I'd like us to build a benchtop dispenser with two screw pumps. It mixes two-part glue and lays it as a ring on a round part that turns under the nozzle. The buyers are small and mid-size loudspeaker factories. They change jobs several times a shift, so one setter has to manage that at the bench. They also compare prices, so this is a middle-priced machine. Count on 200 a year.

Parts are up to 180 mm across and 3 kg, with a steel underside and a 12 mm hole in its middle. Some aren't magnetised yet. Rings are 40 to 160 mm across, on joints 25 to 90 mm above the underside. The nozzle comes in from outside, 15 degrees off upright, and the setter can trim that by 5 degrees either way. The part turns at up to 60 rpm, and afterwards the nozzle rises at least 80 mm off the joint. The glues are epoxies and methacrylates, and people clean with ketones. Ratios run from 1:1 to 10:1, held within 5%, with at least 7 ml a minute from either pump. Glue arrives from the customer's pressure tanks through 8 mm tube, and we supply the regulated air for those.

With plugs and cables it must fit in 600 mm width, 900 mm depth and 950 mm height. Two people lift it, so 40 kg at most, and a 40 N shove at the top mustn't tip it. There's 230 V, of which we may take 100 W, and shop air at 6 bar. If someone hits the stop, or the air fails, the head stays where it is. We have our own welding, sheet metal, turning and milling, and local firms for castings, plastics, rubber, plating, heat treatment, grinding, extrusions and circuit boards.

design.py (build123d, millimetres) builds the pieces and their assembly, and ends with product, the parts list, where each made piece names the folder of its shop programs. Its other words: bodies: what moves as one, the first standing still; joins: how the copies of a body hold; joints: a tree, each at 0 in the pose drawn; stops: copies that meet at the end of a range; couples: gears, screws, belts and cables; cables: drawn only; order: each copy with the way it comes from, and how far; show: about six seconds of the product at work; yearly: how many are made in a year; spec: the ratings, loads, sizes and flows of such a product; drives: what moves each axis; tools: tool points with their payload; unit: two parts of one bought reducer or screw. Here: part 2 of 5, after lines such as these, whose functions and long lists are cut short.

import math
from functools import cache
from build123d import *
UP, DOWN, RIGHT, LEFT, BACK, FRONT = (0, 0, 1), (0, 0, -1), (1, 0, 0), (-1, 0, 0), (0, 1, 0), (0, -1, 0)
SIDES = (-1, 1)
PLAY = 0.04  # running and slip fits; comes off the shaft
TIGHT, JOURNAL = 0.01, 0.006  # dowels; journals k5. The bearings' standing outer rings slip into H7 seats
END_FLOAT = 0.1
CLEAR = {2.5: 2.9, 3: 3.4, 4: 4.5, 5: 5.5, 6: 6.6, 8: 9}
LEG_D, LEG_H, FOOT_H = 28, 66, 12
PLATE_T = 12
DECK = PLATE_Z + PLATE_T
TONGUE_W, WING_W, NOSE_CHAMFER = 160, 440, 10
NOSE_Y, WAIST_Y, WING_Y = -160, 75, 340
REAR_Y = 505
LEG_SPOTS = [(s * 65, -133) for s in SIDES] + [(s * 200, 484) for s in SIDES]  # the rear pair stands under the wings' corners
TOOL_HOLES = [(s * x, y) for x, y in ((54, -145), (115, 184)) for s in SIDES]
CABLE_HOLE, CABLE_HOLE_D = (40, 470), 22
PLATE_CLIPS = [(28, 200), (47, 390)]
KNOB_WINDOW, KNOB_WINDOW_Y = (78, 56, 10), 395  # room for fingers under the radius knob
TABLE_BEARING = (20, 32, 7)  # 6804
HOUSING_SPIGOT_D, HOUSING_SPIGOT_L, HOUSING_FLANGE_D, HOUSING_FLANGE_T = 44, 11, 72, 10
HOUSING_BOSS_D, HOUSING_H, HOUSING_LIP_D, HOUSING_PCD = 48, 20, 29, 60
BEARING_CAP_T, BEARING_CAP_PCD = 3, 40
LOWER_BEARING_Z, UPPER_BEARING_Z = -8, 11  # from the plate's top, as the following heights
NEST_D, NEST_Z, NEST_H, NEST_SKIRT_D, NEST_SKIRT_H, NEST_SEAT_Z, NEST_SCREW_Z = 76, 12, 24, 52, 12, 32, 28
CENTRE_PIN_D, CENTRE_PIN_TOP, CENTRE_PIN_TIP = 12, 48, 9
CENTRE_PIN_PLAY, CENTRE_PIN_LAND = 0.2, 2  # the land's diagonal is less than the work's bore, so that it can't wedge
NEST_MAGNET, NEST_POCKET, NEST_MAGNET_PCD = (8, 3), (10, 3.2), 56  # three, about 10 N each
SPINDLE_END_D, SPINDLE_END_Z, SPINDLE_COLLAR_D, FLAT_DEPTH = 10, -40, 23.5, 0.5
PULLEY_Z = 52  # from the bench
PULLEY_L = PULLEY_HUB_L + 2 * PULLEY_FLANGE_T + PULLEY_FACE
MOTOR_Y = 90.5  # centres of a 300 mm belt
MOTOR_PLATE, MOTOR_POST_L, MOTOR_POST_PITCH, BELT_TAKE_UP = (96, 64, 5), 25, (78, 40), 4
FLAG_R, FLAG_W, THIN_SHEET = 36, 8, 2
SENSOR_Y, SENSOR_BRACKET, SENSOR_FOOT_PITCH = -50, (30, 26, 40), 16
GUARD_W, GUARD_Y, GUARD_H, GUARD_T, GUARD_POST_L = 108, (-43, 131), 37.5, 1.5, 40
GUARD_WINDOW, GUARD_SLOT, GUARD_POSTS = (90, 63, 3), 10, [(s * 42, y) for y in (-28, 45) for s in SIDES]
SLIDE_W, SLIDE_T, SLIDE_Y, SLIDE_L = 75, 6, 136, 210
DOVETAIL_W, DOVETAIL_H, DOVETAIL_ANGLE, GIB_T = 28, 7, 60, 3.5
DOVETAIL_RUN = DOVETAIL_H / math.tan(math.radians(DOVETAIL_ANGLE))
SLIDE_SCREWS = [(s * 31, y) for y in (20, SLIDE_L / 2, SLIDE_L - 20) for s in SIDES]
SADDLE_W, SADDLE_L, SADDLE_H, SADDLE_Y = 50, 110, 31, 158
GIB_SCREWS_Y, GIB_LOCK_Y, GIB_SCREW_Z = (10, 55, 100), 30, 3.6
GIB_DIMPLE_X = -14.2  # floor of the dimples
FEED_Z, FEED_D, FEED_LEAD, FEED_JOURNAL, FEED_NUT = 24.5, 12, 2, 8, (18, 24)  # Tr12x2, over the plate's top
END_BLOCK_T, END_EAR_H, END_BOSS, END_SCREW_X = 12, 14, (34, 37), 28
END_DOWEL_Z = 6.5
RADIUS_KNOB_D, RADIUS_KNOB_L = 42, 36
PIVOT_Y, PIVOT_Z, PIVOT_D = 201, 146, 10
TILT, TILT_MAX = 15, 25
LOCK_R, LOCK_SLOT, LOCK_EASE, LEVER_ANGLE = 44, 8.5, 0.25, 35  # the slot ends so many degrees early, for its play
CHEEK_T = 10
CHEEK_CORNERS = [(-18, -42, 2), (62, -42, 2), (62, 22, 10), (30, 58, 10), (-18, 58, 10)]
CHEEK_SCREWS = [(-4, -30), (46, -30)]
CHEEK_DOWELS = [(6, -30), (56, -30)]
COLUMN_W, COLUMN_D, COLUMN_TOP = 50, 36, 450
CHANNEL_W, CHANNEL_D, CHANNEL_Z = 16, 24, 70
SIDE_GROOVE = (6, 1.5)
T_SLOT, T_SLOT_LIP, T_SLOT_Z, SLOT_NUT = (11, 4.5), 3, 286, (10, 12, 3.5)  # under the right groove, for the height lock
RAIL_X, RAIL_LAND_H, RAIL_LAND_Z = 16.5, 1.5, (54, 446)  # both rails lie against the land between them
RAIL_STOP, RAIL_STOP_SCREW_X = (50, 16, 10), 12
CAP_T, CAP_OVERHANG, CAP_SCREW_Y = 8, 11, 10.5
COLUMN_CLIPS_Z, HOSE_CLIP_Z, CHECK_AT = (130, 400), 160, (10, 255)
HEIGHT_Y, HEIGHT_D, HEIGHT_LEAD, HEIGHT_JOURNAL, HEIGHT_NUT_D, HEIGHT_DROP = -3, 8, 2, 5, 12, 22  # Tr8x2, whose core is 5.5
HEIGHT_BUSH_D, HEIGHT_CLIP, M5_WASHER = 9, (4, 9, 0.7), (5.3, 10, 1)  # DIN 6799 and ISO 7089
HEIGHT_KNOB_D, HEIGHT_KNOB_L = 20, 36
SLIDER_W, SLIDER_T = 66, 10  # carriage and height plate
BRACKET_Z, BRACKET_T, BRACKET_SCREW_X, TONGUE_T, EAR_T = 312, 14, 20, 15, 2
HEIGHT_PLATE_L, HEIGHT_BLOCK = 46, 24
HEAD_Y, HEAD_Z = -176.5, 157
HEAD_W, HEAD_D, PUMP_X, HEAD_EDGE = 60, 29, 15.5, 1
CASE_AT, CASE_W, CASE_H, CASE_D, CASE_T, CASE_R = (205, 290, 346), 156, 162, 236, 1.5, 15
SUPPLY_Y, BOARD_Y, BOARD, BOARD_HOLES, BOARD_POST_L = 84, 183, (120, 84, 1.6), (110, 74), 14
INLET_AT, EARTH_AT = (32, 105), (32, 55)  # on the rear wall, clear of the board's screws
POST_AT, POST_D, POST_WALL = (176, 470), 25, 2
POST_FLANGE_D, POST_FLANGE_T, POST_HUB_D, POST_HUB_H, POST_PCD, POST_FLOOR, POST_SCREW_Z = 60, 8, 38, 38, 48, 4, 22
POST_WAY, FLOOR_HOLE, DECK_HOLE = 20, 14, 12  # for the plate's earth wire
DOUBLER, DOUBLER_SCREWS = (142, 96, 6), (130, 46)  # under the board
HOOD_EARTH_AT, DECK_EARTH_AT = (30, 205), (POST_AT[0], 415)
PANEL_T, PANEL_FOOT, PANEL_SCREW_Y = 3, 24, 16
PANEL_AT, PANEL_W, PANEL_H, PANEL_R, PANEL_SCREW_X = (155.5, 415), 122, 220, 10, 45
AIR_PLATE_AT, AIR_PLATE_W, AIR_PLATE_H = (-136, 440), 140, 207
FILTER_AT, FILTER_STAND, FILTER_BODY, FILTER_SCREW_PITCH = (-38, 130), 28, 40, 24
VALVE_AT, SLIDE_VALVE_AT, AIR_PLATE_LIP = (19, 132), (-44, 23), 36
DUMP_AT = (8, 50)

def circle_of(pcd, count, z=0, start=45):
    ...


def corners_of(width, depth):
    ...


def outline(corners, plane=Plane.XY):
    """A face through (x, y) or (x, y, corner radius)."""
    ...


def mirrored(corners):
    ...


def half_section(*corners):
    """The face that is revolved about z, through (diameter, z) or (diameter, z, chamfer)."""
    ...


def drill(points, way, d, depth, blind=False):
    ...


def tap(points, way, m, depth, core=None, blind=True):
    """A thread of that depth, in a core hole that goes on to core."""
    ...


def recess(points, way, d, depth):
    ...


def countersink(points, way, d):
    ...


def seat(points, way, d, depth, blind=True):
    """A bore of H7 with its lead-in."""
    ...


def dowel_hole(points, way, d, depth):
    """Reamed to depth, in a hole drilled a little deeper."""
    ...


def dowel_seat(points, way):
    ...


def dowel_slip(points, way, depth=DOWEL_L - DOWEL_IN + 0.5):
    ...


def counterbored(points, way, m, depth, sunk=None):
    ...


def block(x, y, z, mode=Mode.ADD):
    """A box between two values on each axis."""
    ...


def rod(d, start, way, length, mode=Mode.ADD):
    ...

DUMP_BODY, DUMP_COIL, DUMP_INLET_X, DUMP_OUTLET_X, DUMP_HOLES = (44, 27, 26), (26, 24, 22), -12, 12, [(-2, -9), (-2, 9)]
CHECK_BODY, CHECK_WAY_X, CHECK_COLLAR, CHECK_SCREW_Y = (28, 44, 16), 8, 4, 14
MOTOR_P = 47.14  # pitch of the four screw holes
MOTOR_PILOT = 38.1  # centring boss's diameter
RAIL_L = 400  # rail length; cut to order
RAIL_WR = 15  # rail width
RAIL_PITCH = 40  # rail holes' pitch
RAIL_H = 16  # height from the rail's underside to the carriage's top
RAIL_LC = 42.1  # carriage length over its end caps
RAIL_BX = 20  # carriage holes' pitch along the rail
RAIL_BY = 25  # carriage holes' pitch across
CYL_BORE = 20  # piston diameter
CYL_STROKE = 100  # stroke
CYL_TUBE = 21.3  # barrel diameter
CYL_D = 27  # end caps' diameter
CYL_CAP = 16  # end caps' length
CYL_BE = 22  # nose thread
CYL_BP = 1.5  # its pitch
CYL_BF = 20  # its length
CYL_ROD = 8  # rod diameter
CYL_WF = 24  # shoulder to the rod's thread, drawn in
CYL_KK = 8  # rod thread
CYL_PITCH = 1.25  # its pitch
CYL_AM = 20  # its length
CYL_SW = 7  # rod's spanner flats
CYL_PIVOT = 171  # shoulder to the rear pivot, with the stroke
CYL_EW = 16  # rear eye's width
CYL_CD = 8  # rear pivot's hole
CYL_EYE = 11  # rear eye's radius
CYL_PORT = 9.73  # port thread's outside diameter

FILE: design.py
def make_cyl_body():
    end = CYL_EYE - CYL_PIVOT  # rear cap's face
    with BuildPart() as body:
        with Locations((0, 0, -CYL_CAP / 2), (0, 0, end + CYL_CAP / 2)):
            Cylinder(CYL_D / 2, CYL_CAP)
        chamfer(body.edges(), 0.5)
        with Locations((0, 0, end / 2)):
            Cylinder(CYL_TUBE / 2, -end - CYL_CAP)
        with Locations((0, 0, -CYL_CAP + 1), (0, 0, end + CYL_CAP - 1)):
            Cylinder(CYL_TUBE / 2 + 0.5, 4)  # barrel rolled into the caps
        with Locations((0, 0, CYL_BF / 2)):
            Cylinder(CYL_BE / 2, CYL_BF)
        chamfer(body.edges().group_by(Axis.Z)[-1], CYL_BP * 0.6)
        with Locations((0, 0, end - CYL_EYE / 2)):
            Box(CYL_EW, 2 * CYL_EYE, CYL_EYE)
        with Locations(Location((0, 0, -CYL_PIVOT), (0, 90, 0))):
            Cylinder(CYL_EYE, CYL_EW)
            Cylinder(CYL_CD / 2, 2 * CYL_EW, mode=Mode.SUBTRACT)
        with Locations((0, 0, end / 2)):
            Cylinder(CYL_BORE / 2, -end - 2 * CYL_CAP, mode=Mode.SUBTRACT)
        with Locations((0, 0, CYL_BF - CYL_CAP)):
            Cylinder(CYL_ROD / 2 + 0.1, 2 * CYL_BF, mode=Mode.SUBTRACT)
        with Locations(Location((0, CYL_D / 2, -CYL_CAP / 2), (90, 0, 0)), Location((0, CYL_D / 2, end + CYL_CAP / 2), (90, 0, 0))):
            Cylinder(CYL_PORT / 2, 10, mode=Mode.SUBTRACT)
    return body.part


def make_cyl_rod():
    low = CYL_EYE - CYL_PIVOT + CYL_CAP + 0.1
    with BuildPart() as rod:
        with Locations((0, 0, low)):
            Cylinder(CYL_BORE / 2 - 0.1, -CYL_CAP - CYL_STROKE - low - 0.1, align=(Align.CENTER, Align.CENTER, Align.MIN))  # piston
            Cylinder(CYL_ROD / 2, CYL_WF - low, align=(Align.CENTER, Align.CENTER, Align.MIN))
        flat = CYL_WF - CYL_BF - 0.5
        with Locations((CYL_SW, 0, CYL_WF - flat / 2), (-CYL_SW, 0, CYL_WF - flat / 2)):
            Box(CYL_SW, CYL_ROD, flat, mode=Mode.SUBTRACT)  # spanner flats
        with Locations((0, 0, CYL_WF + CYL_AM / 2)):
            Cylinder(CYL_KK / 2, CYL_AM)
        chamfer(rod.edges().group_by(Axis.Z)[-1], CYL_PITCH * 0.6)
    return rod.part


# Clamping levers: length, thread, stud, hub, the seat's diameter; heights of the hub's underside, its top and the lever's tip; lift that frees the teeth
LEVER_STUD = 25
TILT_LEVER = (78, 8, LEVER_STUD, 22, 16, 8, 31, 47, 4)
SLIDE_LEVER = (45, 4, LEVER_STUD, 14, 10, 4, 20, 30, 3.5)


def make_lever_insert(sizes):
    _, m, stud, hub, collar, neck, hub_top, _, _ = sizes
    low = Align.CENTER, Align.CENTER, Align.MIN
    with BuildPart() as insert:
        Cylinder(collar / 2, neck, align=low)
        chamfer(insert.edges().group_by(Axis.Z)[0], 0.5)
        Cylinder(0.31 * hub, neck + 0.3 * hub_top, align=low)  # toothed part, inside the hub
        with Locations((0, 0, neck)):
            Cylinder(0.12 * hub, 0.95 * hub_top - neck, align=low)  # screw that holds the lever
        with Locations((0, 0, 0.88 * hub_top)):
            Cylinder(0.23 * hub, 0.1 * hub_top, align=low)
        with Locations((0, 0, 0.98 * hub_top)):
            Box(0.5 * hub, 0.07 * hub, 0.1 * hub_top, mode=Mode.SUBTRACT)  # screwdriver slot
        with Locations((0, 0, -stud)):
            Cone(0.4 * m, m / 2, 0.1 * m, align=low)
        with Locations((0, 0, 0.1 * m - stud)):
            Cylinder(m / 2, stud - 0.1 * m, align=low)
    return insert.part


def make_lever_lever(sizes):
    length, _, _, hub, _, neck, hub_top, tip, lift = sizes
    low = Align.CENTER, Align.CENTER, Align.MIN
    with BuildPart() as lever:
        # the arm: ovals from the hub up to the tip
        for x, z, w, h in [(0, 0.7 * hub_top, 0.62, 0.5), (0.3 * length, 0.86 * hub_top, 0.54, 0.42), (0.65 * length, tip - 0.42 * hub, 0.64, 0.44), (length, tip - 0.2 * hub, 0.68, 0.4)]:
            with BuildSketch(Plane((x, 0, z), x_dir=(0, 1, 0), z_dir=(1, 0, 0))):
                Ellipse(w * hub / 2, h * hub / 2)
        loft()
        fillet(lever.edges().group_by(Axis.X)[-1], 0.1 * hub)
        with Locations((0, 0, neck)):
            Cone(hub / 2, 0.44 * hub, hub_top - neck, align=low)
        fillet(lever.edges().filter_by(GeomType.CIRCLE).group_by(Axis.Z)[-1], 0.08 * hub)
        with Locations((0, 0, neck)):
            Cylinder(0.31 * hub + 0.1, 0.3 * hub_top + 0.3, align=low, mode=Mode.SUBTRACT)
        Cylinder(0.12 * hub + 0.1, hub_top, align=low, mode=Mode.SUBTRACT)
        with Locations((0, 0, 0.88 * hub_top - lift - 2.5)):  # room for the lift, the pressed spring and the screw's head
            Cylinder(0.23 * hub + 0.15, hub_top, align=low, mode=Mode.SUBTRACT)
    return lever.part


# Wing screw, DIN 316
WING_D = 5  # thread's major diameter
WING_PITCH = 0.8  # thread pitch, coarse
WING_L = 10  # length under the boss
WING_E = 26  # across the wings
WING_H = 13  # height of the wings over the seat
WING_M = 6.5  # height of the boss
WING_D2 = 11  # boss diameter at the seat
WING_D3 = 9  # boss diameter at the top
WING_G = 2.8  # wing thickness at the middle plane


def make_wing_screw():
    lobe = 0.165 * WING_E
    with BuildPart() as screw:
        with Locations((0, 0, WING_M / 2)):
            Cone(WING_D2 / 2, WING_D3 / 2, WING_M)
        for side in (-1, 1):
            with BuildSketch(Plane.XZ):
                with Locations((side * (WING_E / 2 - lobe), WING_H - lobe)):
                    Circle(lobe)
                with Locations((side * WING_D3 / 4, 0.55 * WING_M)):
                    Rectangle(WING_D3 / 4, 0.7 * WING_M)
                make_hull()
            extrude(amount=WING_G / 2, both=True, taper=8)  # cast, so thinner away from the middle plane
        with Locations((0, 0, -WING_L / 2)):
            Cylinder(WING_D / 2, WING_L)
        chamfer(screw.edges().group_by(Axis.Z)[0], 0.6 * WING_PITCH)
    return screw.part


# 5/2 solenoid valve
VALVE_D = 9.728
VALVE_DE = 9.728  # thread of the exhausts, G1/8, major diameter
VALVE_DEEP = 8  # thread depth
VALVE_BODY = 60  # length of the metal body
VALVE_TALL = 27  # the body, from port face to port face
VALVE_W = 18  # thickness
VALVE_OUTLETS = [-9.5, 9.5]  # outlets A and B along x
VALVE_SUPPLY = 0  # supply P along x
VALVE_EXHAUSTS = [-16, 16]  # exhausts R and S along x
VALVE_PILOT = 12  # length of the pilot block by the coil
VALVE_COVER = 5  # length of the block at the other end
VALVE_COIL = 26  # coil, length and height
VALVE_COILS = [1]  # coils: 1 at +x, -1 at -x
VALVE_HOLE = 3.3  # mounting hole
VALVE_HX = 8  # mounting holes, each side of the middle
VALVE_HY = -9.0  # mounting holes, from the spool's axis towards the outlets; negative towards the supply


def make_valve_body():
    with BuildPart() as body:
        with Locations((0, 0, VALVE_W / 2)):
            Box(VALVE_BODY, VALVE_TALL, VALVE_W)
        fillet(body.edges().filter_by(Axis.X), 1)
        with Locations((-VALVE_HX, VALVE_HY), (VALVE_HX, VALVE_HY)):
            Cylinder(VALVE_HOLE / 2, 3 * VALVE_W, mode=Mode.SUBTRACT)
        with Locations(*[Location((x, VALVE_TALL / 2, VALVE_W / 2), (90, 0, 0)) for x in VALVE_OUTLETS], Location((VALVE_SUPPLY, -VALVE_TALL / 2, VALVE_W / 2), (90, 0, 0))):
            Cylinder(VALVE_D / 2, 2 * VALVE_DEEP, mode=Mode.SUBTRACT)
        with Locations(*[Location((x, -VALVE_TALL / 2, VALVE_W / 2), (90, 0, 0)) for x in VALVE_EXHAUSTS]):
            Cylinder(VALVE_DE / 2, 2 * VALVE_DEEP, mode=Mode.SUBTRACT)
    return body.part


def make_valve_ends():
    with BuildPart() as ends:
        for side, long in ((1, VALVE_PILOT), (-1, VALVE_COVER)):
            with Locations((side * (VALVE_BODY + long) / 2, 0, VALVE_W / 2)):
                Box(long, VALVE_TALL - 1, VALVE_W - 0.6)
        fillet(ends.edges().filter_by(Axis.X), 1)
        for side in VALVE_COILS:  # the button that switches the valve by hand
            with Locations(Location((side * (VALVE_BODY + VALVE_PILOT) / 2, VALVE_TALL / 2 - 0.5, VALVE_W / 2), (90, 0, 0))):
                Cylinder(3.2, 4, mode=Mode.SUBTRACT)
                Cylinder(2.5, 4)
    return ends.part


def make_valve_coil():
    with BuildPart() as coil:
        for side in VALVE_COILS:
            x, top = side * (VALVE_BODY / 2 + VALVE_PILOT), VALVE_TALL / 2 - 1
            with Locations((x + side * (VALVE_COIL / 2 + 0.1), top - VALVE_COIL / 2, VALVE_W / 2)):
                Box(VALVE_COIL - 0.2, VALVE_COIL, VALVE_W - 0.4)
            with Locations((x + side * (VALVE_COIL / 2 + 0.5), top + 13, VALVE_W / 2)):
                Box(VALVE_COIL - 1, 26, VALVE_W - 2)  # the plug
            with Locations(Location((x + side * (VALVE_COIL + 2), top + 15, VALVE_W / 2), (0, 90, 0))):
                Cylinder(0.36 * VALVE_W, 12)  # its cable gland
                Cylinder(3.5, 13, mode=Mode.SUBTRACT)
            with Locations(Location((x + side * (VALVE_COIL + 1.5), top - VALVE_COIL / 2, VALVE_W / 2), (0, 90, 0))):
                Cylinder(0.34 * VALVE_W, 5)  # the nut that holds the coil
            with Locations((x + side * VALVE_COIL / 2, top + 26, VALVE_W / 2)):
                with Locations(Rotation(90, 0, 0)):
                    Cylinder(2.5, 3, mode=Mode.SUBTRACT)  # the plug's screw, sunk
        chamfer(coil.edges().filter_by(Axis.Y), 0.8)
    return coil.part


# 24 V supply
PSU_L = 129  # length
PSU_W = 97  # width
PSU_H = 30  # height
PSU_HOLES = [[-52.5, -38.5], [-52.5, 38.5], [52.5, -38.5], [52.5, 38.5]]  # threaded holes in the base, x and y
PSU_THREAD = 3  # their thread
PSU_SCREW_IN = 2  # how deep a screw may enter the base
PSU_ENDS = 7  # screw terminals
PSU_PITCH = 9.5  # terminals, centre to centre
PSU_STEP = 17  # length of the terminals' end
PSU_VENTS = [12, 10]  # ventilation holes along and across
PSU_VENT_X = -8.5  # middle of the ventilation holes
PSU_FAN = []  # fan diameter; none if it cools by itself


def make_psu_supply():
    edge = PSU_L / 2 - PSU_STEP  # the cover ends here, the terminals begin
    side = -PSU_W / 2 + 3 + PSU_ENDS * PSU_PITCH / 2  # middle of the terminals
    low = Align.CENTER, Align.CENTER, Align.MIN
    with BuildPart() as supply:
        with Locations((-PSU_STEP / 2, 0, 0)):
            Box(PSU_L - PSU_STEP, PSU_W, PSU_H, align=low)
        Box(PSU_L, PSU_W, 1.5, align=low)
        with Locations((edge + PSU_STEP / 2 - 1, side, 0)):
            Box(PSU_STEP - 2, PSU_ENDS * PSU_PITCH + 1.5, PSU_H - 13, align=low)
        with Locations(*[(edge + PSU_STEP / 2 - 1, side + (k - PSU_ENDS / 2) * PSU_PITCH, 0) for k in range(PSU_ENDS + 1)]):
            Box(PSU_STEP - 2, 1.5, PSU_H - 5, align=low)
        with Locations(*[(edge + PSU_STEP / 2, side + (k + 0.5 - PSU_ENDS / 2) * PSU_PITCH, PSU_H - 13) for k in range(PSU_ENDS)]):
            Cylinder(PSU_PITCH * 0.35, 2.5, align=low)  # terminal screws
        with Locations(*[(edge + PSU_STEP / 2, side + (k + 0.5 - PSU_ENDS / 2) * PSU_PITCH, PSU_H - 10.5) for k in range(PSU_ENDS)]):
            Box(PSU_PITCH * 0.6, 1, 1.6, mode=Mode.SUBTRACT)
        with Locations(Location((edge, PSU_W / 2 - 5, PSU_H / 2), (0, 90, 0))):
            Cylinder(2.5, 4, align=low)  # trims the output voltage
        with Locations((PSU_VENT_X, 0, PSU_H)):
            with GridLocations(8, 8, *PSU_VENTS):
                Cylinder(2.5, 2, mode=Mode.SUBTRACT)
        for fan in PSU_FAN:
            with BuildSketch(Plane.XY.offset(PSU_H)):
                with Locations((-PSU_L / 2 + fan / 2 + 8, 0)):
                    for r in (1, 0.78, 0.56):
                        Circle(r * fan / 2)
                        Circle(r * fan / 2 - 4, mode=Mode.SUBTRACT)
                    Rectangle(fan, 3, mode=Mode.SUBTRACT)
                    Rectangle(3, fan, mode=Mode.SUBTRACT)
            extrude(amount=-1, mode=Mode.SUBTRACT)
        with Locations(*[(x, y, 0) for x, y in PSU_HOLES]):
            Cylinder(PSU_THREAD / 2, PSU_SCREW_IN, align=low, mode=Mode.SUBTRACT)
    return supply.part


def make_psu_terminal_cover():
    edge = PSU_L / 2 - PSU_STEP
    with BuildPart() as cover:
        with Locations((edge + 0.3, -PSU_W / 2 + 3 + PSU_ENDS * PSU_PITCH / 2, PSU_H - 0.5)):
            Box(PSU_STEP - 0.3, PSU_ENDS * PSU_PITCH + 1.5, 1.2, align=(Align.MIN, Align.CENTER, Align.MAX))
        with Locations((PSU_L / 2, -PSU_W / 2 + 3 + PSU_ENDS * PSU_PITCH / 2, PSU_H - 0.5)):
            Box(1.2, PSU_ENDS * PSU_PITCH + 1.5, 7, align=(Align.MAX, Align.CENTER, Align.MAX))
    return cover.part


# Mains inlet, IEC 60320 C14
INLET_W = 50  # overall width
INLET_H = 51.5  # overall height
INLET_CORE = 31  # width of the flange without its screw lugs
INLET_T = 3  # flange thickness
INLET_CUT_W = 27.5  # cut-out width
INLET_CUT_H = 47.5  # cut-out height
INLET_CUT_R = 2  # largest corner radius of the cut-out
INLET_SCREWS = [-20, 20]  # screws from the middle, along x
INLET_SCREW = 3.4  # screw hole, countersunk for M3
INLET_INLET_Y = -13.5  # middle of the inlet from the middle of the cut-out
INLET_FUSE_Y = [0.3]  # middle of the fuse drawer; none without a fuse
INLET_SWITCH_Y = 14  # middle of the switch
INLET_TILT = 9  # the rocker's tilt to either side
INLET_BEHIND = 24  # depth of the body behind the panel's outside
INLET_TAB = 4.8  # tab width, 0.8 thick
INLET_TAB_L = 8  # tab length


def make_inlet_inlet():
    floor = INLET_T - 16.5  # the pins stand on it
    with BuildPart() as inlet:
        with BuildSketch():
            RectangleRounded(INLET_CORE, INLET_H, 2)
            for x in INLET_SCREWS:
                with Locations((x, 0)):
                    Circle(INLET_W / 2 - abs(x))
            make_hull()
        extrude(amount=INLET_T)
        with BuildSketch():
            RectangleRounded(INLET_CUT_W - 0.4, INLET_CUT_H - 0.4, INLET_CUT_R + 0.3)
        extrude(amount=-INLET_BEHIND)
        with BuildSketch(Plane.XY.offset(INLET_T)):
            with Locations((0, INLET_INLET_Y)):
                Polygon((-12.3, -8.3), (12.3, -8.3), (12.3, 3.3), (7.3, 8.3), (-7.3, 8.3), (-12.3, 3.3), align=None)
        extrude(amount=-16.5, mode=Mode.SUBTRACT)
        with Locations((-7, INLET_INLET_Y - 2, floor - 0.5), (7, INLET_INLET_Y - 2, floor - 0.5), (0, INLET_INLET_Y + 2, floor - 0.5)):
            Box(2, 4, 15.5, align=(Align.CENTER, Align.CENTER, Align.MIN))
        with Locations((-7, INLET_INLET_Y - 2, -INLET_BEHIND), (7, INLET_INLET_Y - 2, -INLET_BEHIND), (0, INLET_INLET_Y + 2, -INLET_BEHIND), *[(x, INLET_SWITCH_Y + y, -INLET_BEHIND) for x in (-4, 4) for y in (-3.5, 3.5)]):
            Box(0.8, INLET_TAB, 2 * INLET_TAB_L)
        with Locations((0, INLET_SWITCH_Y, INLET_T)):
            Box(19.2, 13, 18, mode=Mode.SUBTRACT)  # the rocker's well
        for x in INLET_SCREWS:
            with Locations((x, 0, INLET_T)):
                CounterSinkHole(INLET_SCREW / 2, 3.36, counter_sink_angle=90)
        for y in INLET_FUSE_Y:
            with BuildSketch(Plane.XY.offset(INLET_T)):
                with Locations((0, y)):
                    Rectangle(24, 8)
                    Rectangle(23, 7, mode=Mode.SUBTRACT)
                with Locations((0, y - 3)):
                    Rectangle(7, 2)  # notch to pull the drawer out
            extrude(amount=-1.5, mode=Mode.SUBTRACT)
    return inlet.part


def make_inlet_rocker():
    with BuildPart() as rocker:
        with BuildSketch(Plane.XZ):
            Polygon((-8.8, 3.2), (0, 1.8), (8.8, 3.2), (8.2, -3), (-8.2, -3), align=None)
        extrude(amount=6.3, both=True)
    return rocker.part.moved(Location((0, INLET_SWITCH_Y, INLET_T - 1), (0, -INLET_TILT, 0)))


# Push-in elbow G1/8 for 8 mm tube
ELBOW_TUBE = 8  # tube outside diameter
ELBOW_D = 9.73  # thread diameter, major
ELBOW_PITCH = 0.907  # thread pitch
ELBOW_LT = 6  # thread length
ELBOW_HEX = 13  # width across flats
ELBOW_HEX_H = 5  # height of the hexagon
ELBOW_BODY = 15  # body diameter
ELBOW_AXIS_H = 15.0  # height of the tube's axis over the seat
ELBOW_REACH = 23.5  # from the thread's axis to the collar's end
ELBOW_COLLAR = 2.5  # height of the release collar over the body
ELBOW_INSERT = 18.5  # depth that the tube goes in, from the collar's end
ELBOW_ORIFICE = 5.6  # narrowest bore


def make_elbow_stud():
    with BuildPart() as stud:
        with BuildSketch():
            RegularPolygon(ELBOW_HEX / 2, 6, major_radius=False)
        extrude(amount=ELBOW_HEX_H)
        Cylinder(ELBOW_D / 2, ELBOW_LT, align=(Align.CENTER, Align.CENTER, Align.MAX))
        chamfer(stud.faces().sort_by(Axis.Z)[0].edges(), ELBOW_PITCH * 0.6)
        Cylinder(ELBOW_ORIFICE / 2 + 1, ELBOW_HEX_H + 4, align=(Align.CENTER, Align.CENTER, Align.MIN))  # the body swivels on this
        Cylinder(ELBOW_ORIFICE / 2, 80, mode=Mode.SUBTRACT)
    return stud.part


def make_elbow_body():
    up, out = (Align.CENTER, Align.CENTER, Align.MIN), (0, 90, 0)
    with BuildPart() as body:
        with Locations((0, 0, ELBOW_HEX_H + 0.1)):
            Cylinder(ELBOW_BODY / 2, ELBOW_AXIS_H - ELBOW_HEX_H - 0.1, align=up)
        with Locations(Location((0, 0, ELBOW_AXIS_H), out)):
            Cylinder(ELBOW_BODY / 2, ELBOW_REACH - ELBOW_COLLAR, align=up)
            Sphere(ELBOW_BODY / 2)
        chamfer(body.faces().sort_by(Axis.X)[-1].edges(), 0.6)
        with Locations((0, 0, ELBOW_HEX_H)):
            Cylinder(ELBOW_ORIFICE / 2 + 1.05, 4.1, align=up, mode=Mode.SUBTRACT)
            Cylinder(ELBOW_ORIFICE / 2, ELBOW_AXIS_H - ELBOW_HEX_H, align=up, mode=Mode.SUBTRACT)
        with Locations(Location((0, 0, ELBOW_AXIS_H), out)):
            Cylinder(ELBOW_ORIFICE / 2, ELBOW_REACH, align=up, mode=Mode.SUBTRACT)
        with Locations(Location((ELBOW_REACH - ELBOW_INSERT, 0, ELBOW_AXIS_H), out)):
            Cylinder(ELBOW_TUBE / 2 + 0.1, ELBOW_INSERT, align=up, mode=Mode.SUBTRACT)  # the tube stops here
        with Locations(Location((ELBOW_REACH - ELBOW_COLLAR - 6, 0, ELBOW_AXIS_H), out)):
            Cylinder(ELBOW_TUBE / 2 + 1, 6, align=up, mode=Mode.SUBTRACT)  # room for the collar's sleeve
    return body.part


def make_elbow_collar():
    up, out, x = (Align.CENTER, Align.CENTER, Align.MIN), (0, 90, 0), ELBOW_REACH - ELBOW_COLLAR
    with BuildPart() as collar:
        with Locations(Location((x - 4.5, 0, ELBOW_AXIS_H), out)):
            Cylinder(ELBOW_TUBE / 2 + 0.95, 4.5 + ELBOW_COLLAR, align=up)
        with Locations(Location((x + 1.1, 0, ELBOW_AXIS_H), out)):
            Cylinder(ELBOW_TUBE / 2 + 2, ELBOW_COLLAR - 1.1, align=up)
        chamfer(collar.faces().sort_by(Axis.X)[-1].edges(), 0.3)
        with Locations(Location((x, 0, ELBOW_AXIS_H), out)):
            Cylinder(ELBOW_TUBE / 2 + 0.1, 20, mode=Mode.SUBTRACT)
    return collar.part


# Pressure gauge 40
GAUGE_D = 39  # outside diameter of the case
GAUGE_DEPTH = 26  # depth of the case
GAUGE_TD = 9.73  # thread diameter
GAUGE_PITCH = 0.907  # thread pitch
GAUGE_TL = 10  # length of the stud with its tip
GAUGE_TIP = 2  # length of the tip that centres the washer
GAUGE_TIPD = 4  # diameter of the tip
GAUGE_SW = 14  # across the spanner flats
GAUGE_NECK = 8  # from the thread's shoulder to the back of the case
GAUGE_REST = 135  # pointer at zero, anticlockwise from the top


def make_gauge_stem():
    down, up = (Align.CENTER, Align.CENTER, Align.MAX), (Align.CENTER, Align.CENTER, Align.MIN)
    with BuildPart() as stem:
        Box(GAUGE_SW, GAUGE_SW, GAUGE_NECK, align=up)  # the spanner flats
        Cylinder(GAUGE_TD / 2, GAUGE_TL - GAUGE_TIP, align=down)
        chamfer(stem.edges().group_by(Axis.Z)[0], GAUGE_PITCH / 2)
        Cylinder(GAUGE_TIPD / 2, GAUGE_TL, align=down)
        Cylinder(GAUGE_TIPD / 4, GAUGE_TL + 2, align=down, mode=Mode.SUBTRACT)
    return stem.part


def make_gauge_case():
    up = (Align.CENTER, Align.CENTER, Align.MIN)
    with BuildPart() as case:
        with Locations((0, 0, GAUGE_NECK)):
            Cylinder(GAUGE_D / 2 - 1, GAUGE_DEPTH, align=up)
        fillet(case.edges().group_by(Axis.Z)[0], 2)
        with Locations((0, 0, GAUGE_NECK + GAUGE_DEPTH - 6)):
            Cylinder(GAUGE_D / 2, 6, align=up)  # the ring that holds the window
        fillet(case.edges().group_by(Axis.Z)[-1], 0.9)
        with Locations((0, 0, GAUGE_NECK + GAUGE_DEPTH - 5)):
            Cylinder(GAUGE_D / 2 - 2.5, 5, align=up, mode=Mode.SUBTRACT)
    return case.part


def make_gauge_dial():
    with BuildPart() as dial:
        with BuildSketch(Plane.XY.offset(GAUGE_NECK + GAUGE_DEPTH - 5)):
            Circle(GAUGE_D / 2 - 2.6)
            with PolarLocations(GAUGE_D * 0.385, 51, -45, 270, endpoint=True):
                Rectangle(GAUGE_D * 0.03, GAUGE_D * 0.005, mode=Mode.SUBTRACT)
            with PolarLocations(GAUGE_D * 0.37, 11, -45, 270, endpoint=True):
                Rectangle(GAUGE_D * 0.06, GAUGE_D * 0.012, mode=Mode.SUBTRACT)
        extrude(amount=0.5)
    return dial.part


def make_gauge_pointer():
    with BuildPart() as pointer:
        with BuildSketch(Plane.XY.offset(GAUGE_NECK + GAUGE_DEPTH - 4.3)):
            Circle(GAUGE_D * 0.05)
            with Locations(Location((0, 0, 0), (0, 0, GAUGE_REST))):
                Polygon((-GAUGE_D * 0.025, -GAUGE_D * 0.13), (GAUGE_D * 0.025, -GAUGE_D * 0.13), (GAUGE_D * 0.004, GAUGE_D * 0.36), (-GAUGE_D * 0.004, GAUGE_D * 0.36), align=None)
        extrude(amount=0.5)
    return pointer.part


# Emergency stop button
STOP_D = 16  # threaded body in the hole
STOP_COLLAR = 20  # collar diameter
STOP_COLLAR_H = 5  # collar height
STOP_HEAD = 30  # mushroom head diameter
STOP_HEAD_H = 14  # head height
STOP_RISE = 27  # head's top above the panel, without a key
STOP_TRAVEL = 4  # travel to the latch
STOP_KEY_D = 0  # lock barrel in the head, 0 for twist release
STOP_PANEL = 2  # panel thickness that it is drawn for
STOP_MAX_PANEL = 3.5  # thickest panel
STOP_NUT = 20  # fixing ring diameter
STOP_NUT_H = 4  # fixing ring height
STOP_DEEP = 28  # depth behind the panel's front, without solder tabs
STOP_BLOCK_W = 8.8  # width of one contact block
STOP_BLOCK_L = 17.8  # length of the contact blocks
STOP_BLOCKS = 2  # contact blocks side by side
STOP_SCREW = 0  # head of a terminal screw, turned from behind (0: solder tabs)
STOP_TERM_W = 2.8  # solder tab's width (0: screw terminals)
STOP_TERM_T = 0.5  # solder tab's thickness
STOP_TERM_L = 6  # solder tab's length


def make_stop_body():
    with BuildPart() as body:
        Cylinder(STOP_COLLAR / 2, STOP_COLLAR_H, align=(Align.CENTER, Align.CENTER, Align.MIN))
        fillet(body.edges().group_by(Axis.Z)[-1], 1.2)
        Cylinder(STOP_D / 2, STOP_MAX_PANEL + STOP_NUT_H + 2, rotation=(180, 0, 0), align=(Align.CENTER, Align.CENTER, Align.MIN))
        with Locations((0, 0, STOP_COLLAR_H)):
            Cylinder(0.41 * STOP_D + 0.15, 2 * STOP_TRAVEL + 2, mode=Mode.SUBTRACT)  # the head's stem slides here
    return body.part


def make_stop_head():
    with BuildPart() as head:
        with Locations((0, 0, STOP_RISE - STOP_HEAD_H / 2)):
            Cylinder(STOP_HEAD / 2, STOP_HEAD_H)
        fillet(head.edges().group_by(Axis.Z)[-1], 0.5 * STOP_HEAD_H)
        fillet(head.edges().group_by(Axis.Z)[0], 1.5)
        with Locations((0, 0, STOP_COLLAR_H - 0.8)):
            Cylinder(0.41 * STOP_D, STOP_RISE - STOP_COLLAR_H - 2, align=(Align.CENTER, Align.CENTER, Align.MIN))
        if STOP_KEY_D:
            with Locations((0, 0, STOP_RISE - 1)):
                Cylinder(STOP_KEY_D / 2, 5, align=(Align.CENTER, Align.CENTER, Align.MIN))
            with Locations((0, 0, STOP_RISE + 4)):
                Box(2, 0.55 * STOP_KEY_D, 6, mode=Mode.SUBTRACT)  # keyway
        else:
            with BuildSketch(Plane.XY.offset(STOP_RISE)):  # arrows that show the way to turn
                for a in (0, 120, 240):
                    SlotArc(CenterArc((0, 0), 0.19 * STOP_HEAD, a, 60), 0.035 * STOP_HEAD)
                    with Locations(Location((0.19 * STOP_HEAD * math.cos(math.radians(a)), 0.19 * STOP_HEAD * math.sin(math.radians(a)), 0), (0, 0, a + 30))):
                        RegularPolygon(0.07 * STOP_HEAD, 3)
            extrude(amount=-0.7, mode=Mode.SUBTRACT)
    return head.part


def make_stop_nut():
    with BuildPart() as nut:
        with Locations((0, 0, -STOP_PANEL - STOP_NUT_H / 2)):
            Cylinder(STOP_NUT / 2, STOP_NUT_H)
            with PolarLocations(STOP_NUT / 2, 12):
                Cylinder(0.05 * STOP_NUT, STOP_NUT_H, mode=Mode.SUBTRACT)
            Cylinder(STOP_D / 2, STOP_NUT_H, mode=Mode.SUBTRACT)
    return nut.part


def make_stop_contacts():
    top = -STOP_MAX_PANEL - STOP_NUT_H - 2
    with BuildPart() as contacts:
        with Locations((0, 0, top - 3)):
            Box(STOP_COLLAR, STOP_COLLAR, 6)  # coupling on the body's end
        fillet(contacts.edges().filter_by(Axis.Z), 2)
        with Locations((0, 0, (top - 6 - STOP_DEEP) / 2)):
            with GridLocations(STOP_BLOCK_W, 0, STOP_BLOCKS, 1):
                Box(STOP_BLOCK_W - 0.3, STOP_BLOCK_L, STOP_DEEP + top - 6)
        if STOP_SCREW:
            with GridLocations(STOP_BLOCK_W, STOP_BLOCK_L, STOP_BLOCKS, 2):
                with Locations((0, 0, 8 - STOP_DEEP)):
                    Box(4.5, 12, 4.5, mode=Mode.SUBTRACT)  # the wire goes in at the block's end
            with GridLocations(STOP_BLOCK_W, STOP_BLOCK_L - 10, STOP_BLOCKS, 2):
                with Locations((0, 0, -STOP_DEEP)):
                    Cylinder(STOP_SCREW / 2 + 0.5, 6, mode=Mode.SUBTRACT)
                with Locations((0, 0, 2.2 - STOP_DEEP)):
                    Cylinder(STOP_SCREW / 2, 2.4)  # terminal screw, sunk
                with Locations((0, 0, 1 - STOP_DEEP)):
                    Box(STOP_SCREW, 1, 1.6, mode=Mode.SUBTRACT)
        else:
            with Locations((0, 0, -STOP_DEEP - STOP_TERM_L / 2)):
                with GridLocations(STOP_BLOCK_W, STOP_BLOCK_L - 1.6 * STOP_TERM_W, STOP_BLOCKS, 2):
                    Box(STOP_TERM_W, STOP_TERM_T, STOP_TERM_L)
    return contacts.part


# Ring terminal M4
LUG_HOLE = 4.3  # hole in the ring
LUG_B = 8  # ring's outer diameter
LUG_T = 0.75  # ring thickness
LUG_F = 7  # from the stud's axis to the sleeve
LUG_H = 10  # sleeve length
LUG_BARREL = 3.3  # barrel's outer diameter; its bore is BARREL - 2 T
LUG_BARRELL = 4.8  # barrel length
LUG_SLEEVE = 4.3  # sleeve diameter before crimping


def make_lug_terminal():
    with BuildPart() as terminal:
        with BuildSketch():
            Circle(LUG_B / 2)
            with Locations((LUG_F / 2 - 0.1, 0)):
                Rectangle(LUG_F - 0.2, 0.85 * LUG_BARREL)  # the neck, which runs into the barrel
            Circle(LUG_HOLE / 2, mode=Mode.SUBTRACT)
        extrude(amount=LUG_T)
        with BuildSketch(Plane.YZ.offset(LUG_F - 0.8)):
            with Locations((0, LUG_BARREL / 2)):
                Circle(LUG_BARREL / 2)
                Circle(LUG_BARREL / 2 - LUG_T, mode=Mode.SUBTRACT)
        extrude(amount=LUG_BARRELL)
    return terminal.part


def make_lug_sleeve():
    with BuildPart() as sleeve:
        with BuildSketch(Plane.YZ.offset(LUG_F)):
            with Locations((0, LUG_BARREL / 2)):
                Circle(LUG_SLEEVE / 2)
                Circle(LUG_BARREL / 2 + 0.03, mode=Mode.SUBTRACT)
        extrude(amount=LUG_H)
        fillet(sleeve.edges().filter_by(GeomType.CIRCLE).group_by(Axis.X)[-1].sort_by(SortBy.RADIUS)[-1], 0.2)
    return sleeve.part


# ---- Places that follow from the sizes

RAIL_Y, RAIL_MID = -COLUMN_D / 2, COLUMN_TOP - RAIL_L / 2
RAIL_SCREWS = [(s * RAIL_X, RAIL_MID + (k - 4.5) * RAIL_PITCH) for s in SIDES for k in range(10)]
SLIDER_Y = RAIL_Y - RAIL_H
RAIL_STOP_Z = COLUMN_TOP - RAIL_L - RAIL_STOP[2]
CAP_SCREWS = [(s * RAIL_X, CAP_SCREW_Y) for s in SIDES]
BRACKET_SCREWS = [(s * BRACKET_SCREW_X, SLIDER_Y - SLIDER_T / 2) for s in SIDES]
CYLINDER_Z = BRACKET_Z + BRACKET_T
ARM_Y = SLIDER_Y - SLIDER_T
ARM_L = ARM_Y - HEAD_Y - HEAD_D / 2
HEIGHT_RANGE = (-HEIGHT_DROP, COLUMN_TOP - CYLINDER_Z - HEIGHT_BLOCK - RAIL_LC / 2)
PUMPS = [s * PUMP_X for s in SIDES]
END_BLOCKS_Y = (SLIDE_Y - END_BLOCK_T / 2, SLIDE_Y + SLIDE_L + END_BLOCK_T / 2)
END_SCREWS = [(s * END_SCREW_X, y) for y in END_BLOCKS_Y for s in SIDES]
MOTOR_POSTS = [(x, MOTOR_Y + y) for x, y in corners_of(*MOTOR_POST_PITCH)]
SENSOR_SCREWS = [(s * SENSOR_FOOT_PITCH / 2, 8 - SENSOR_BRACKET[1]) for s in SIDES]
SENSOR_DROP = -PLATE_T - SPINDLE_END_Z + THIN_SHEET / 2
PANEL_SCREWS = [(s * PANEL_SCREW_X, PANEL_SCREW_Y) for s in SIDES]
PANEL_FOOT_SCREWS = [(px + x, py + y) for px, py in (PANEL_AT, AIR_PLATE_AT) for x, y in PANEL_SCREWS]
POST_SCREWS = [(POST_AT[0] + x, POST_AT[1] + y) for x, y, _ in circle_of(POST_PCD, 4, start=0)]
CASE_SCREWS = [(x - CASE_AT[0], y - CASE_AT[1]) for x, y in POST_SCREWS]
BOARD_POSTS = [(x, BOARD_Y + y) for x, y in corners_of(*BOARD_HOLES)]
POST_IN_CASE = (POST_AT[0] - CASE_AT[0], POST_AT[1] - CASE_AT[1])
FLOOR_SCREWS = [(x, BOARD_Y + y) for x, y in corners_of(*DOUBLER_SCREWS)]
SUPPLY_SCREWS = [(x, SUPPLY_Y + y) for x, y in PSU_HOLES]
VALVE_SCREWS = [(VALVE_AT[0] + s * VALVE_HX, VALVE_AT[1] - VALVE_HY) for s in SIDES]
FILTER_SCREWS = [(FILTER_AT[0] + s * FILTER_SCREW_PITCH / 2, FILTER_AT[1]) for s in SIDES]
DUMP_SCREWS = [(DUMP_AT[0] + x, DUMP_AT[1] + z) for x, z in DUMP_HOLES]
CHECK_SCREWS = [(CHECK_AT[0], CHECK_AT[1] + s * CHECK_SCREW_Y) for s in SIDES]
MAINS_SCREWS = [(INLET_AT[0] + x, INLET_AT[1]) for x in INLET_SCREWS]
RAIL_LAND_W = 2 * RAIL_X - RAIL_WR


def block_screws(heights):
    return [(s * RAIL_X + x, z + dz) for z in heights for s in SIDES for x, dz in corners_of(RAIL_BY, RAIL_BX)]


def flank(z):
    """Half the dovetail's width at z over the saddle's underside."""
    return DOVETAIL_W / 2 - DOVETAIL_RUN * (1 - z / DOVETAIL_H)

# ---- Stand

def make_base_plate():
    edge = [(TONGUE_W / 2 - NOSE_CHAMFER, NOSE_Y), (TONGUE_W / 2, NOSE_Y + NOSE_CHAMFER), (TONGUE_W / 2, WAIST_Y, 6), (WING_W / 2, WING_Y, 6), (WING_W / 2, REAR_Y, 6)]
    with BuildPart() as part:  # its top is z = 0
        extrude(outline(mirrored(edge)), PLATE_T, dir=DOWN)
        with BuildSketch():
            with Locations((0, KNOB_WINDOW_Y)):
                RectangleRounded(*KNOB_WINDOW)
        extrude(amount=-PLATE_T, mode=Mode.SUBTRACT)
        drill([(0, 0, 0)], UP, HOUSING_SPIGOT_D + 0.4, PLATE_T)
        slide = [(x, SLIDE_Y + y) for x, y in SLIDE_SCREWS]
        tap([(*p[:2], 0) for p in circle_of(HOUSING_PCD, 4) + slide + END_SCREWS + PANEL_FOOT_SCREWS + POST_SCREWS], UP, 5, PLATE_T, blind=False)
        drill([(*p, 0) for p in TOOL_HOLES], UP, CLEAR[6], PLATE_T)
        countersink([(*p, 0) for p in TOOL_HOLES], UP, 9)
        drill([(*CABLE_HOLE, 0)], UP, CABLE_HOLE_D, PLATE_T)
        drill([(*POST_AT, 0)], UP, DECK_HOLE, PLATE_T)
        tap([(*p, -PLATE_T) for p in LEG_SPOTS], DOWN, 6, 7.5)
        tap([(*p, -PLATE_T) for p in MOTOR_POSTS + GUARD_POSTS], DOWN, 5, 7.5)
        tap([(x, y, -PLATE_T) for x, y in [(x, SENSOR_Y + y) for x, y in SENSOR_SCREWS] + PLATE_CLIPS + [DECK_EARTH_AT]], DOWN, 4, 8)
    return part.part


def make_leg():
    with BuildPart() as part:
        revolve(half_section((0, 0), (LEG_D, 0, 1.2), (LEG_D, LEG_H, 0.5), (0, LEG_H)), Axis.Z)
        tap([(0, 0, LEG_H)], UP, 6, 12)
        tap([(0, 0, 0)], DOWN, 5, 11)
    return part.part


# ---- Turntable

def make_spindle_housing():
    bore, spigot = TABLE_BEARING[1], HOUSING_SPIGOT_D
    with BuildPart() as part:
        revolve(half_section((HOUSING_LIP_D, -HOUSING_SPIGOT_L), (spigot, -HOUSING_SPIGOT_L, 0.8), (spigot, 0), (HOUSING_FLANGE_D, 0), (HOUSING_FLANGE_D, HOUSING_FLANGE_T, 0.8), (HOUSING_BOSS_D, HOUSING_FLANGE_T),
                             (HOUSING_BOSS_D, HOUSING_H, 0.5), (bore, HOUSING_H, 0.5), (bore, LOWER_BEARING_Z), (HOUSING_LIP_D, LOWER_BEARING_Z)), Axis.Z)
        counterbored(circle_of(HOUSING_PCD, 4, HOUSING_FLANGE_T), UP, 5, HOUSING_FLANGE_T)
        tap(circle_of(BEARING_CAP_PCD, 4, HOUSING_H, 0), UP, 3, 8)
    return part.part


def make_bearing_cap():
    spigot, low = TABLE_BEARING[1] - PLAY, UPPER_BEARING_Z + TABLE_BEARING[2] + END_FLOAT - HOUSING_H
    with BuildPart() as part:
        revolve(half_section((HOUSING_LIP_D, low), (spigot, low, 0.3), (spigot, 0), (HOUSING_BOSS_D, 0), (HOUSING_BOSS_D, BEARING_CAP_T, 0.3), (21, BEARING_CAP_T), (21, 0), (HOUSING_LIP_D, 0)), Axis.Z)
        drill(circle_of(BEARING_CAP_PCD, 4, BEARING_CAP_T, 0), UP, CLEAR[3], BEARING_CAP_T)
        countersink(circle_of(BEARING_CAP_PCD, 4, BEARING_CAP_T, 0), UP, 6.72)
    return part.part


SPINDLE_FLATS = [(SPINDLE_END_D / 2 - FLAT_DEPTH, SPINDLE_END_Z + 2, SPINDLE_END_Z + 10), (TABLE_BEARING[0] / 2 - FLAT_DEPTH, NEST_SCREW_Z - 4, NEST_SEAT_Z)]  # x, from, to


def make_spindle():
    (bore, _, width), shoulder = TABLE_BEARING, PULLEY_Z + PULLEY_L - DECK
    end, journal, pilot, pin = SPINDLE_END_D - PLAY / 2, bore + JOURNAL, bore - PLAY / 2, CENTRE_PIN_D - CENTRE_PIN_PLAY
    with BuildPart() as part:
        revolve(half_section((0, SPINDLE_END_Z), (end, SPINDLE_END_Z, 0.5), (end, shoulder), (bore - 1, shoulder, 0.5), (bore - 1, LOWER_BEARING_Z - 0.5), (journal, LOWER_BEARING_Z),
                             (journal, LOWER_BEARING_Z + width), (SPINDLE_COLLAR_D, LOWER_BEARING_Z + width), (SPINDLE_COLLAR_D, UPPER_BEARING_Z), (journal, UPPER_BEARING_Z), (journal, UPPER_BEARING_Z + width),
                             (pilot, UPPER_BEARING_Z + width), (pilot, NEST_SEAT_Z, 0.5), (pin, NEST_SEAT_Z), (pin, NEST_Z + NEST_H + CENTRE_PIN_LAND), (CENTRE_PIN_TIP, CENTRE_PIN_TOP, 1), (0, CENTRE_PIN_TOP)), Axis.Z)
        for x, low, high in SPINDLE_FLATS:
            block((x, x + 2), (-6, 6), (low, high), Mode.SUBTRACT)
        tap([(0, 0, SPINDLE_END_Z)], DOWN, 4, 8)
    return part.part


def make_nest():
    bore, floor = TABLE_BEARING[0], NEST_SEAT_Z - NEST_Z
    with BuildPart() as part:  # the work's own magnet holds on the steel; three in pockets hold work that isn't magnetised yet
        revolve(half_section((NEST_SKIRT_D, 0, 0.5), (NEST_D, 0, 0.8), (NEST_D, NEST_H, 0.8), (CENTRE_PIN_D + 0.5, NEST_H), (CENTRE_PIN_D + 0.5, floor), (bore, floor), (bore, NEST_SKIRT_H, 0.5), (NEST_SKIRT_D, NEST_SKIRT_H)), Axis.Z)
        recess(circle_of(NEST_MAGNET_PCD, 3, NEST_H, 60), UP, *NEST_POCKET)
        drill([(NEST_D / 2, 0, NEST_SCREW_Z - NEST_Z)], RIGHT, CLEAR[5], 16, blind=True)
        tap([(NEST_D / 2 - 16, 0, NEST_SCREW_Z - NEST_Z)], RIGHT, 5, NEST_D / 2 - 16 - bore / 2 + 0.5, blind=False)
    return part.part


def make_motor_plate():
    with BuildPart() as part:  # NEMA 23 face; the slots tighten the belt
        with BuildSketch():
            RectangleRounded(*MOTOR_PLATE[:2], 5)
            Circle(MOTOR_PILOT / 2 + 0.2, mode=Mode.SUBTRACT)
            with Locations(*corners_of(*MOTOR_POST_PITCH)):
                SlotCenterToCenter(BELT_TAKE_UP, CLEAR[5], rotation=90, mode=Mode.SUBTRACT)
        extrude(amount=MOTOR_PLATE[2])
        tap([(x, y, MOTOR_PLATE[2]) for x, y in corners_of(MOTOR_P, MOTOR_P)], UP, 5, MOTOR_PLATE[2], blind=False)
    return part.part


def make_index_flag():
    with BuildPart() as part:
        extrude(outline([(-7, 7, 3), (-7, -7, 3), (-FLAG_W / 2, -FLAG_R, 1), (FLAG_W / 2, -FLAG_R, 1), (7, -7, 3), (7, 7, 3)]), THIN_SHEET, dir=UP)
        drill([(0, 0, THIN_SHEET)], UP, CLEAR[4], THIN_SHEET)
    return part.part


def folded(path, t, r, plane):
    """A sheet's section: path runs anticlockwise along its outside, round square bends of inside radius r."""
    ways = [(Vector(*b) - Vector(*a)).normalized() for a, b in zip(path, path[1:])]
    inward = [Vector(-w.Y, w.X) * t for w in ways]
    steps = [inward[0], *(a + b for a, b in zip(inward, inward[1:])), inward[-1]]
    inside = [(p[0] + s.X, p[1] + s.Y) for p, s in zip(path, steps)]
    return outline([path[0], *[(*p, r + t) for p in path[1:-1]], path[-1], inside[-1], *[(*p, r) for p in inside[-2:0:-1]], inside[0]], plane)


def make_sensor_bracket():
    width, foot, drop = SENSOR_BRACKET
    with BuildPart() as part:  # hangs from z = 0
        extrude(folded([(0, -drop), (0, 0), (-foot, 0)], THIN_SHEET, THIN_SHEET, Plane.YZ.offset(-width / 2)), width, dir=RIGHT)
        drill([(*p, 0) for p in SENSOR_SCREWS], UP, CLEAR[4], THIN_SHEET)
        drill([(0, 0, -SENSOR_DROP)], BACK, 8.3, THIN_SHEET)
    return part.part


def make_belt_guard():
    (front, rear), x, t, corner = GUARD_Y, GUARD_W / 2, GUARD_T, 2 * GUARD_T + 1
    with BuildPart() as part:  # unscrewed, it drops round the motor and frees the belt
        extrude(folded([(front, GUARD_H), (front, 0), (rear, 0), (rear, GUARD_H)], t, t, Plane.YZ.offset(corner - x)), 2 * (x - corner), dir=RIGHT)
        extrude(folded([(-x, GUARD_H), (-x, 0), (x, 0), (x, GUARD_H)], t, t, Plane.XZ.offset(-front - corner)), rear - front - 2 * corner, dir=BACK)
        with BuildSketch():
            with Locations((0, MOTOR_Y)):
                RectangleRounded(*GUARD_WINDOW)
        extrude(amount=t, mode=Mode.SUBTRACT)
        with BuildSketch(Plane.XZ.offset(-front)):  # for the index sensor
            with Locations((0, GUARD_H)):
                SlotCenterToCenter(2 * (GUARD_H - GUARD_POST_L - t + SENSOR_DROP), GUARD_SLOT, rotation=90)
        extrude(amount=-t, mode=Mode.SUBTRACT)
        drill([(*p, 0) for p in GUARD_POSTS], DOWN, CLEAR[5], t)
    return part.part


# ---- Radius slide and tilt

def make_slide_base():
    low = SLIDE_T - PLAY
    with BuildPart() as part:
        extrude(outline(mirrored([(SLIDE_W / 2, 0), (SLIDE_W / 2, low), (flank(-PLAY) - PLAY, low), (flank(DOVETAIL_H - 0.5) - PLAY, SLIDE_T + DOVETAIL_H - 0.5), (flank(DOVETAIL_H - 0.5) - PLAY, SLIDE_T + DOVETAIL_H)]), Plane.XZ), SLIDE_L, dir=BACK)
        drill([(*p, low) for p in SLIDE_SCREWS], UP, CLEAR[5], low)
        countersink([(*p, low) for p in SLIDE_SCREWS], UP, 11.2)
        dowel_seat([(0, 0, END_DOWEL_Z)], FRONT)
        dowel_seat([(0, SLIDE_L, END_DOWEL_Z)], BACK)
    return part.part


SOCKET_H, GIB_ROOM = DOVETAIL_H + 0.4, GIB_T + 0.5
SADDLE_CHEEK_SCREWS, SADDLE_DOWELS = ([(PIVOT_Y + y - SADDLE_Y, PIVOT_Z + z - DECK - SLIDE_T) for y, z in spots] for spots in (CHEEK_SCREWS, CHEEK_DOWELS))


def make_saddle():
    half, axis = SADDLE_W / 2, FEED_Z - SLIDE_T
    with BuildPart() as part:
        block((-half, half), (0, SADDLE_L), (0, SADDLE_H))
        extrude(outline([(flank(0), 0), (flank(SOCKET_H), SOCKET_H), (-flank(SOCKET_H) - GIB_ROOM, SOCKET_H), (-flank(0) - GIB_ROOM, 0)], Plane.XZ), SADDLE_L, dir=BACK, mode=Mode.SUBTRACT)
        drill([(0, SADDLE_L, axis)], BACK, FEED_NUT[0] - 1, SADDLE_L)
        seat([(0, SADDLE_L, axis)], BACK, FEED_NUT[0], FEED_NUT[1] + 3)
        for s in SIDES:
            tap([(s * half, y, z) for y, z in SADDLE_CHEEK_SCREWS], (s, 0, 0), 6, 11.5)
            dowel_seat([(s * half, y, z) for y, z in SADDLE_DOWELS], (s, 0, 0))
        tap([(-half, y, GIB_SCREW_Z) for y in (*GIB_SCREWS_Y, GIB_LOCK_Y)], LEFT, 4, 10.5, blind=False)
    return part.part


GIB_SECTION = [(-flank(0.3), 0.3), (-flank(DOVETAIL_H), DOVETAIL_H), (-flank(DOVETAIL_H) - GIB_T, DOVETAIL_H), (-flank(0.3) - GIB_T, 0.3)]


def make_gib():
    with BuildPart() as part:
        extrude(outline(GIB_SECTION, Plane.XZ), SADDLE_L, dir=BACK)
        recess([(GIB_DIMPLE_X - 3, y, GIB_SCREW_Z) for y in (*GIB_SCREWS_Y, GIB_LOCK_Y)], LEFT, 4.4, 3)
    return part.part


def make_end_block():
    wide, high = END_BOSS
    with BuildPart() as part:
        extrude(outline(mirrored([(SLIDE_W / 2, 0), (SLIDE_W / 2, END_EAR_H, 1), (wide / 2, END_EAR_H, 4.5), (wide / 2, high, 6)]), Plane.XZ.offset(END_BLOCK_T / 2)), END_BLOCK_T, dir=BACK)
        seat([(0, END_BLOCK_T / 2, FEED_Z)], BACK, 12, END_BLOCK_T, blind=False)
        dowel_slip([(0, END_BLOCK_T / 2, END_DOWEL_Z)], BACK)
        drill([(s * END_SCREW_X, 0, 0) for s in SIDES], DOWN, CLEAR[5], END_EAR_H)
    return part.part


KNOB_NECK_L, KNOB_SCREW_Z, KNOB_BORE_L = 14, 8, 19


def knob(d, length, neck, bore):
    """The grip is knurled."""
    with BuildPart() as part:
        revolve(half_section((0, 0), (neck, 0, 0.5), (neck, KNOB_NECK_L), (d, KNOB_NECK_L, 0.8), (d, length, 2), (0, length)), Axis.Z)
        dowel_hole([(0, 0, 0)], DOWN, bore, KNOB_BORE_L)
        tap([(neck / 2, 0, KNOB_SCREW_Z)], RIGHT, 4, neck / 2 - 1, blind=False)
    return part.part


def make_radius_knob():
    return knob(RADIUS_KNOB_D, RADIUS_KNOB_L, 22, FEED_JOURNAL)


def make_height_knob():
    return knob(HEIGHT_KNOB_D, HEIGHT_KNOB_L, 17, HEIGHT_JOURNAL)


def make_cheek():
    with BuildPart() as part:  # flat: x runs back, y up
        with BuildSketch():
            add(outline(CHEEK_CORNERS))
            with BuildLine():
                arc = CenterArc((0, 0), LOCK_R, 90 - TILT_MAX + LOCK_EASE, TILT_MAX - 2 * LOCK_EASE)
            SlotArc(arc, LOCK_SLOT, mode=Mode.SUBTRACT)
        extrude(amount=CHEEK_T)
        seat([(0, 0, CHEEK_T)], UP, PIVOT_D, CHEEK_T, blind=False)
        drill([(*p, CHEEK_T) for p in CHEEK_SCREWS], UP, CLEAR[6], CHEEK_T)
        dowel_slip([(*p, CHEEK_T) for p in CHEEK_DOWELS], UP, CHEEK_T + 1)
    return part.part


PIVOT_GRIP = SADDLE_W + 2 * CHEEK_T + 0.2


def make_pivot_pin():
    d, groove = PIVOT_D - PLAY, (PIVOT_GRIP, PIVOT_GRIP + 1.05)  # for a DIN 6799 clip of 8
    with BuildPart() as part:
        revolve(half_section((0, -3), (15, -3, 0.6), (15, 0), (d, 0), (d, groove[0]), (8, groove[0]), (8, groove[1]), (d, groove[1]), (d, groove[1] + 3, 0.6), (0, groove[1] + 3)), Axis.Z)
    return part.part


# ---- Column, height slide and lift

def make_column():
    x, y = COLUMN_W / 2 - PLAY, COLUMN_D / 2
    with BuildPart() as part:
        block((-x, x), (-y, y), (0, COLUMN_TOP))
        block((-RAIL_LAND_W / 2, RAIL_LAND_W / 2), (-y - RAIL_LAND_H, -y), RAIL_LAND_Z)
        rod(COLUMN_D, (-x, 0, 0), RIGHT, 2 * x)
        with BuildSketch(Plane.XZ.offset(y + RAIL_LAND_H)):
            with Locations((0, COLUMN_TOP)):
                SlotOverall(2 * (COLUMN_TOP - CHANNEL_Z), CHANNEL_W, rotation=90)
        extrude(amount=-CHANNEL_D - RAIL_LAND_H, mode=Mode.SUBTRACT)
        for s in SIDES:
            with BuildSketch(Plane.YZ.offset(s * x)):
                with Locations((0, COLUMN_TOP)):
                    SlotOverall(2 * (COLUMN_TOP - CHANNEL_Z), SIDE_GROOVE[0], rotation=90)
            extrude(amount=-s * SIDE_GROOVE[1], mode=Mode.SUBTRACT)
        for start, (width, depth) in ((x, (SIDE_GROOVE[0], T_SLOT_LIP)), (x - T_SLOT_LIP, T_SLOT)):
            with BuildSketch(Plane.YZ.offset(start)):
                with Locations((0, COLUMN_TOP)):
                    SlotCenterToCenter(2 * (COLUMN_TOP - T_SLOT_Z), width, rotation=90)
            extrude(amount=-depth, mode=Mode.SUBTRACT)
        seat([(x, 0, 0)], RIGHT, PIVOT_D, 2 * x, blind=False)
        tap([(x, 0, LOCK_R)], RIGHT, 8, 16)
        tap([(a, -y, z) for a, z in RAIL_SCREWS], FRONT, 3, 8)
        tap([(s * RAIL_STOP_SCREW_X, -y, RAIL_STOP_Z + RAIL_STOP[2] / 2) for s in SIDES], FRONT, 4, 10)
        tap([(0, y, z) for z in (*COLUMN_CLIPS_Z, HOSE_CLIP_Z)], BACK, 4, 7.5)
        tap([(a, y, z) for a, z in CHECK_SCREWS], BACK, 4, 8)
        tap([(*p, COLUMN_TOP) for p in CAP_SCREWS], UP, 5, 15)
    return part.part


def make_rail_stop():
    width, depth, height = RAIL_STOP
    with BuildPart() as part:
        extrude(outline(mirrored([(width / 2 - 0.5, -depth, 2), (width / 2 - 0.5, 0)])), height, dir=UP)
        counterbored([(s * RAIL_STOP_SCREW_X, -depth, height / 2) for s in SIDES], FRONT, 4, depth)
    return part.part


def make_column_cap():
    with BuildPart() as part:  # its overhang stops the upper blocks
        extrude(outline(mirrored([(COLUMN_W / 2, -COLUMN_D / 2 - CAP_OVERHANG, 3), (COLUMN_W / 2, COLUMN_D / 2, 1)])), CAP_T, dir=UP)
        seat([(0, HEIGHT_Y, CAP_T)], UP, HEIGHT_BUSH_D, CAP_T, blind=False)
        counterbored([(*p, CAP_T) for p in CAP_SCREWS], UP, 5, CAP_T)
    return part.part


def make_height_plate():
    with BuildPart() as part:
        extrude(outline(mirrored([(SLIDER_W / 2, 0), (SLIDER_W / 2, HEIGHT_PLATE_L, 2)]), Plane.XZ), SLIDER_T, dir=FRONT)
        counterbored([(x, -SLIDER_T, z) for x, z in block_screws([HEIGHT_BLOCK])], FRONT, 3, SLIDER_T)
        tap([(x, y - SLIDER_Y, 0) for x, y in BRACKET_SCREWS], DOWN, 5, 11)
    return part.part
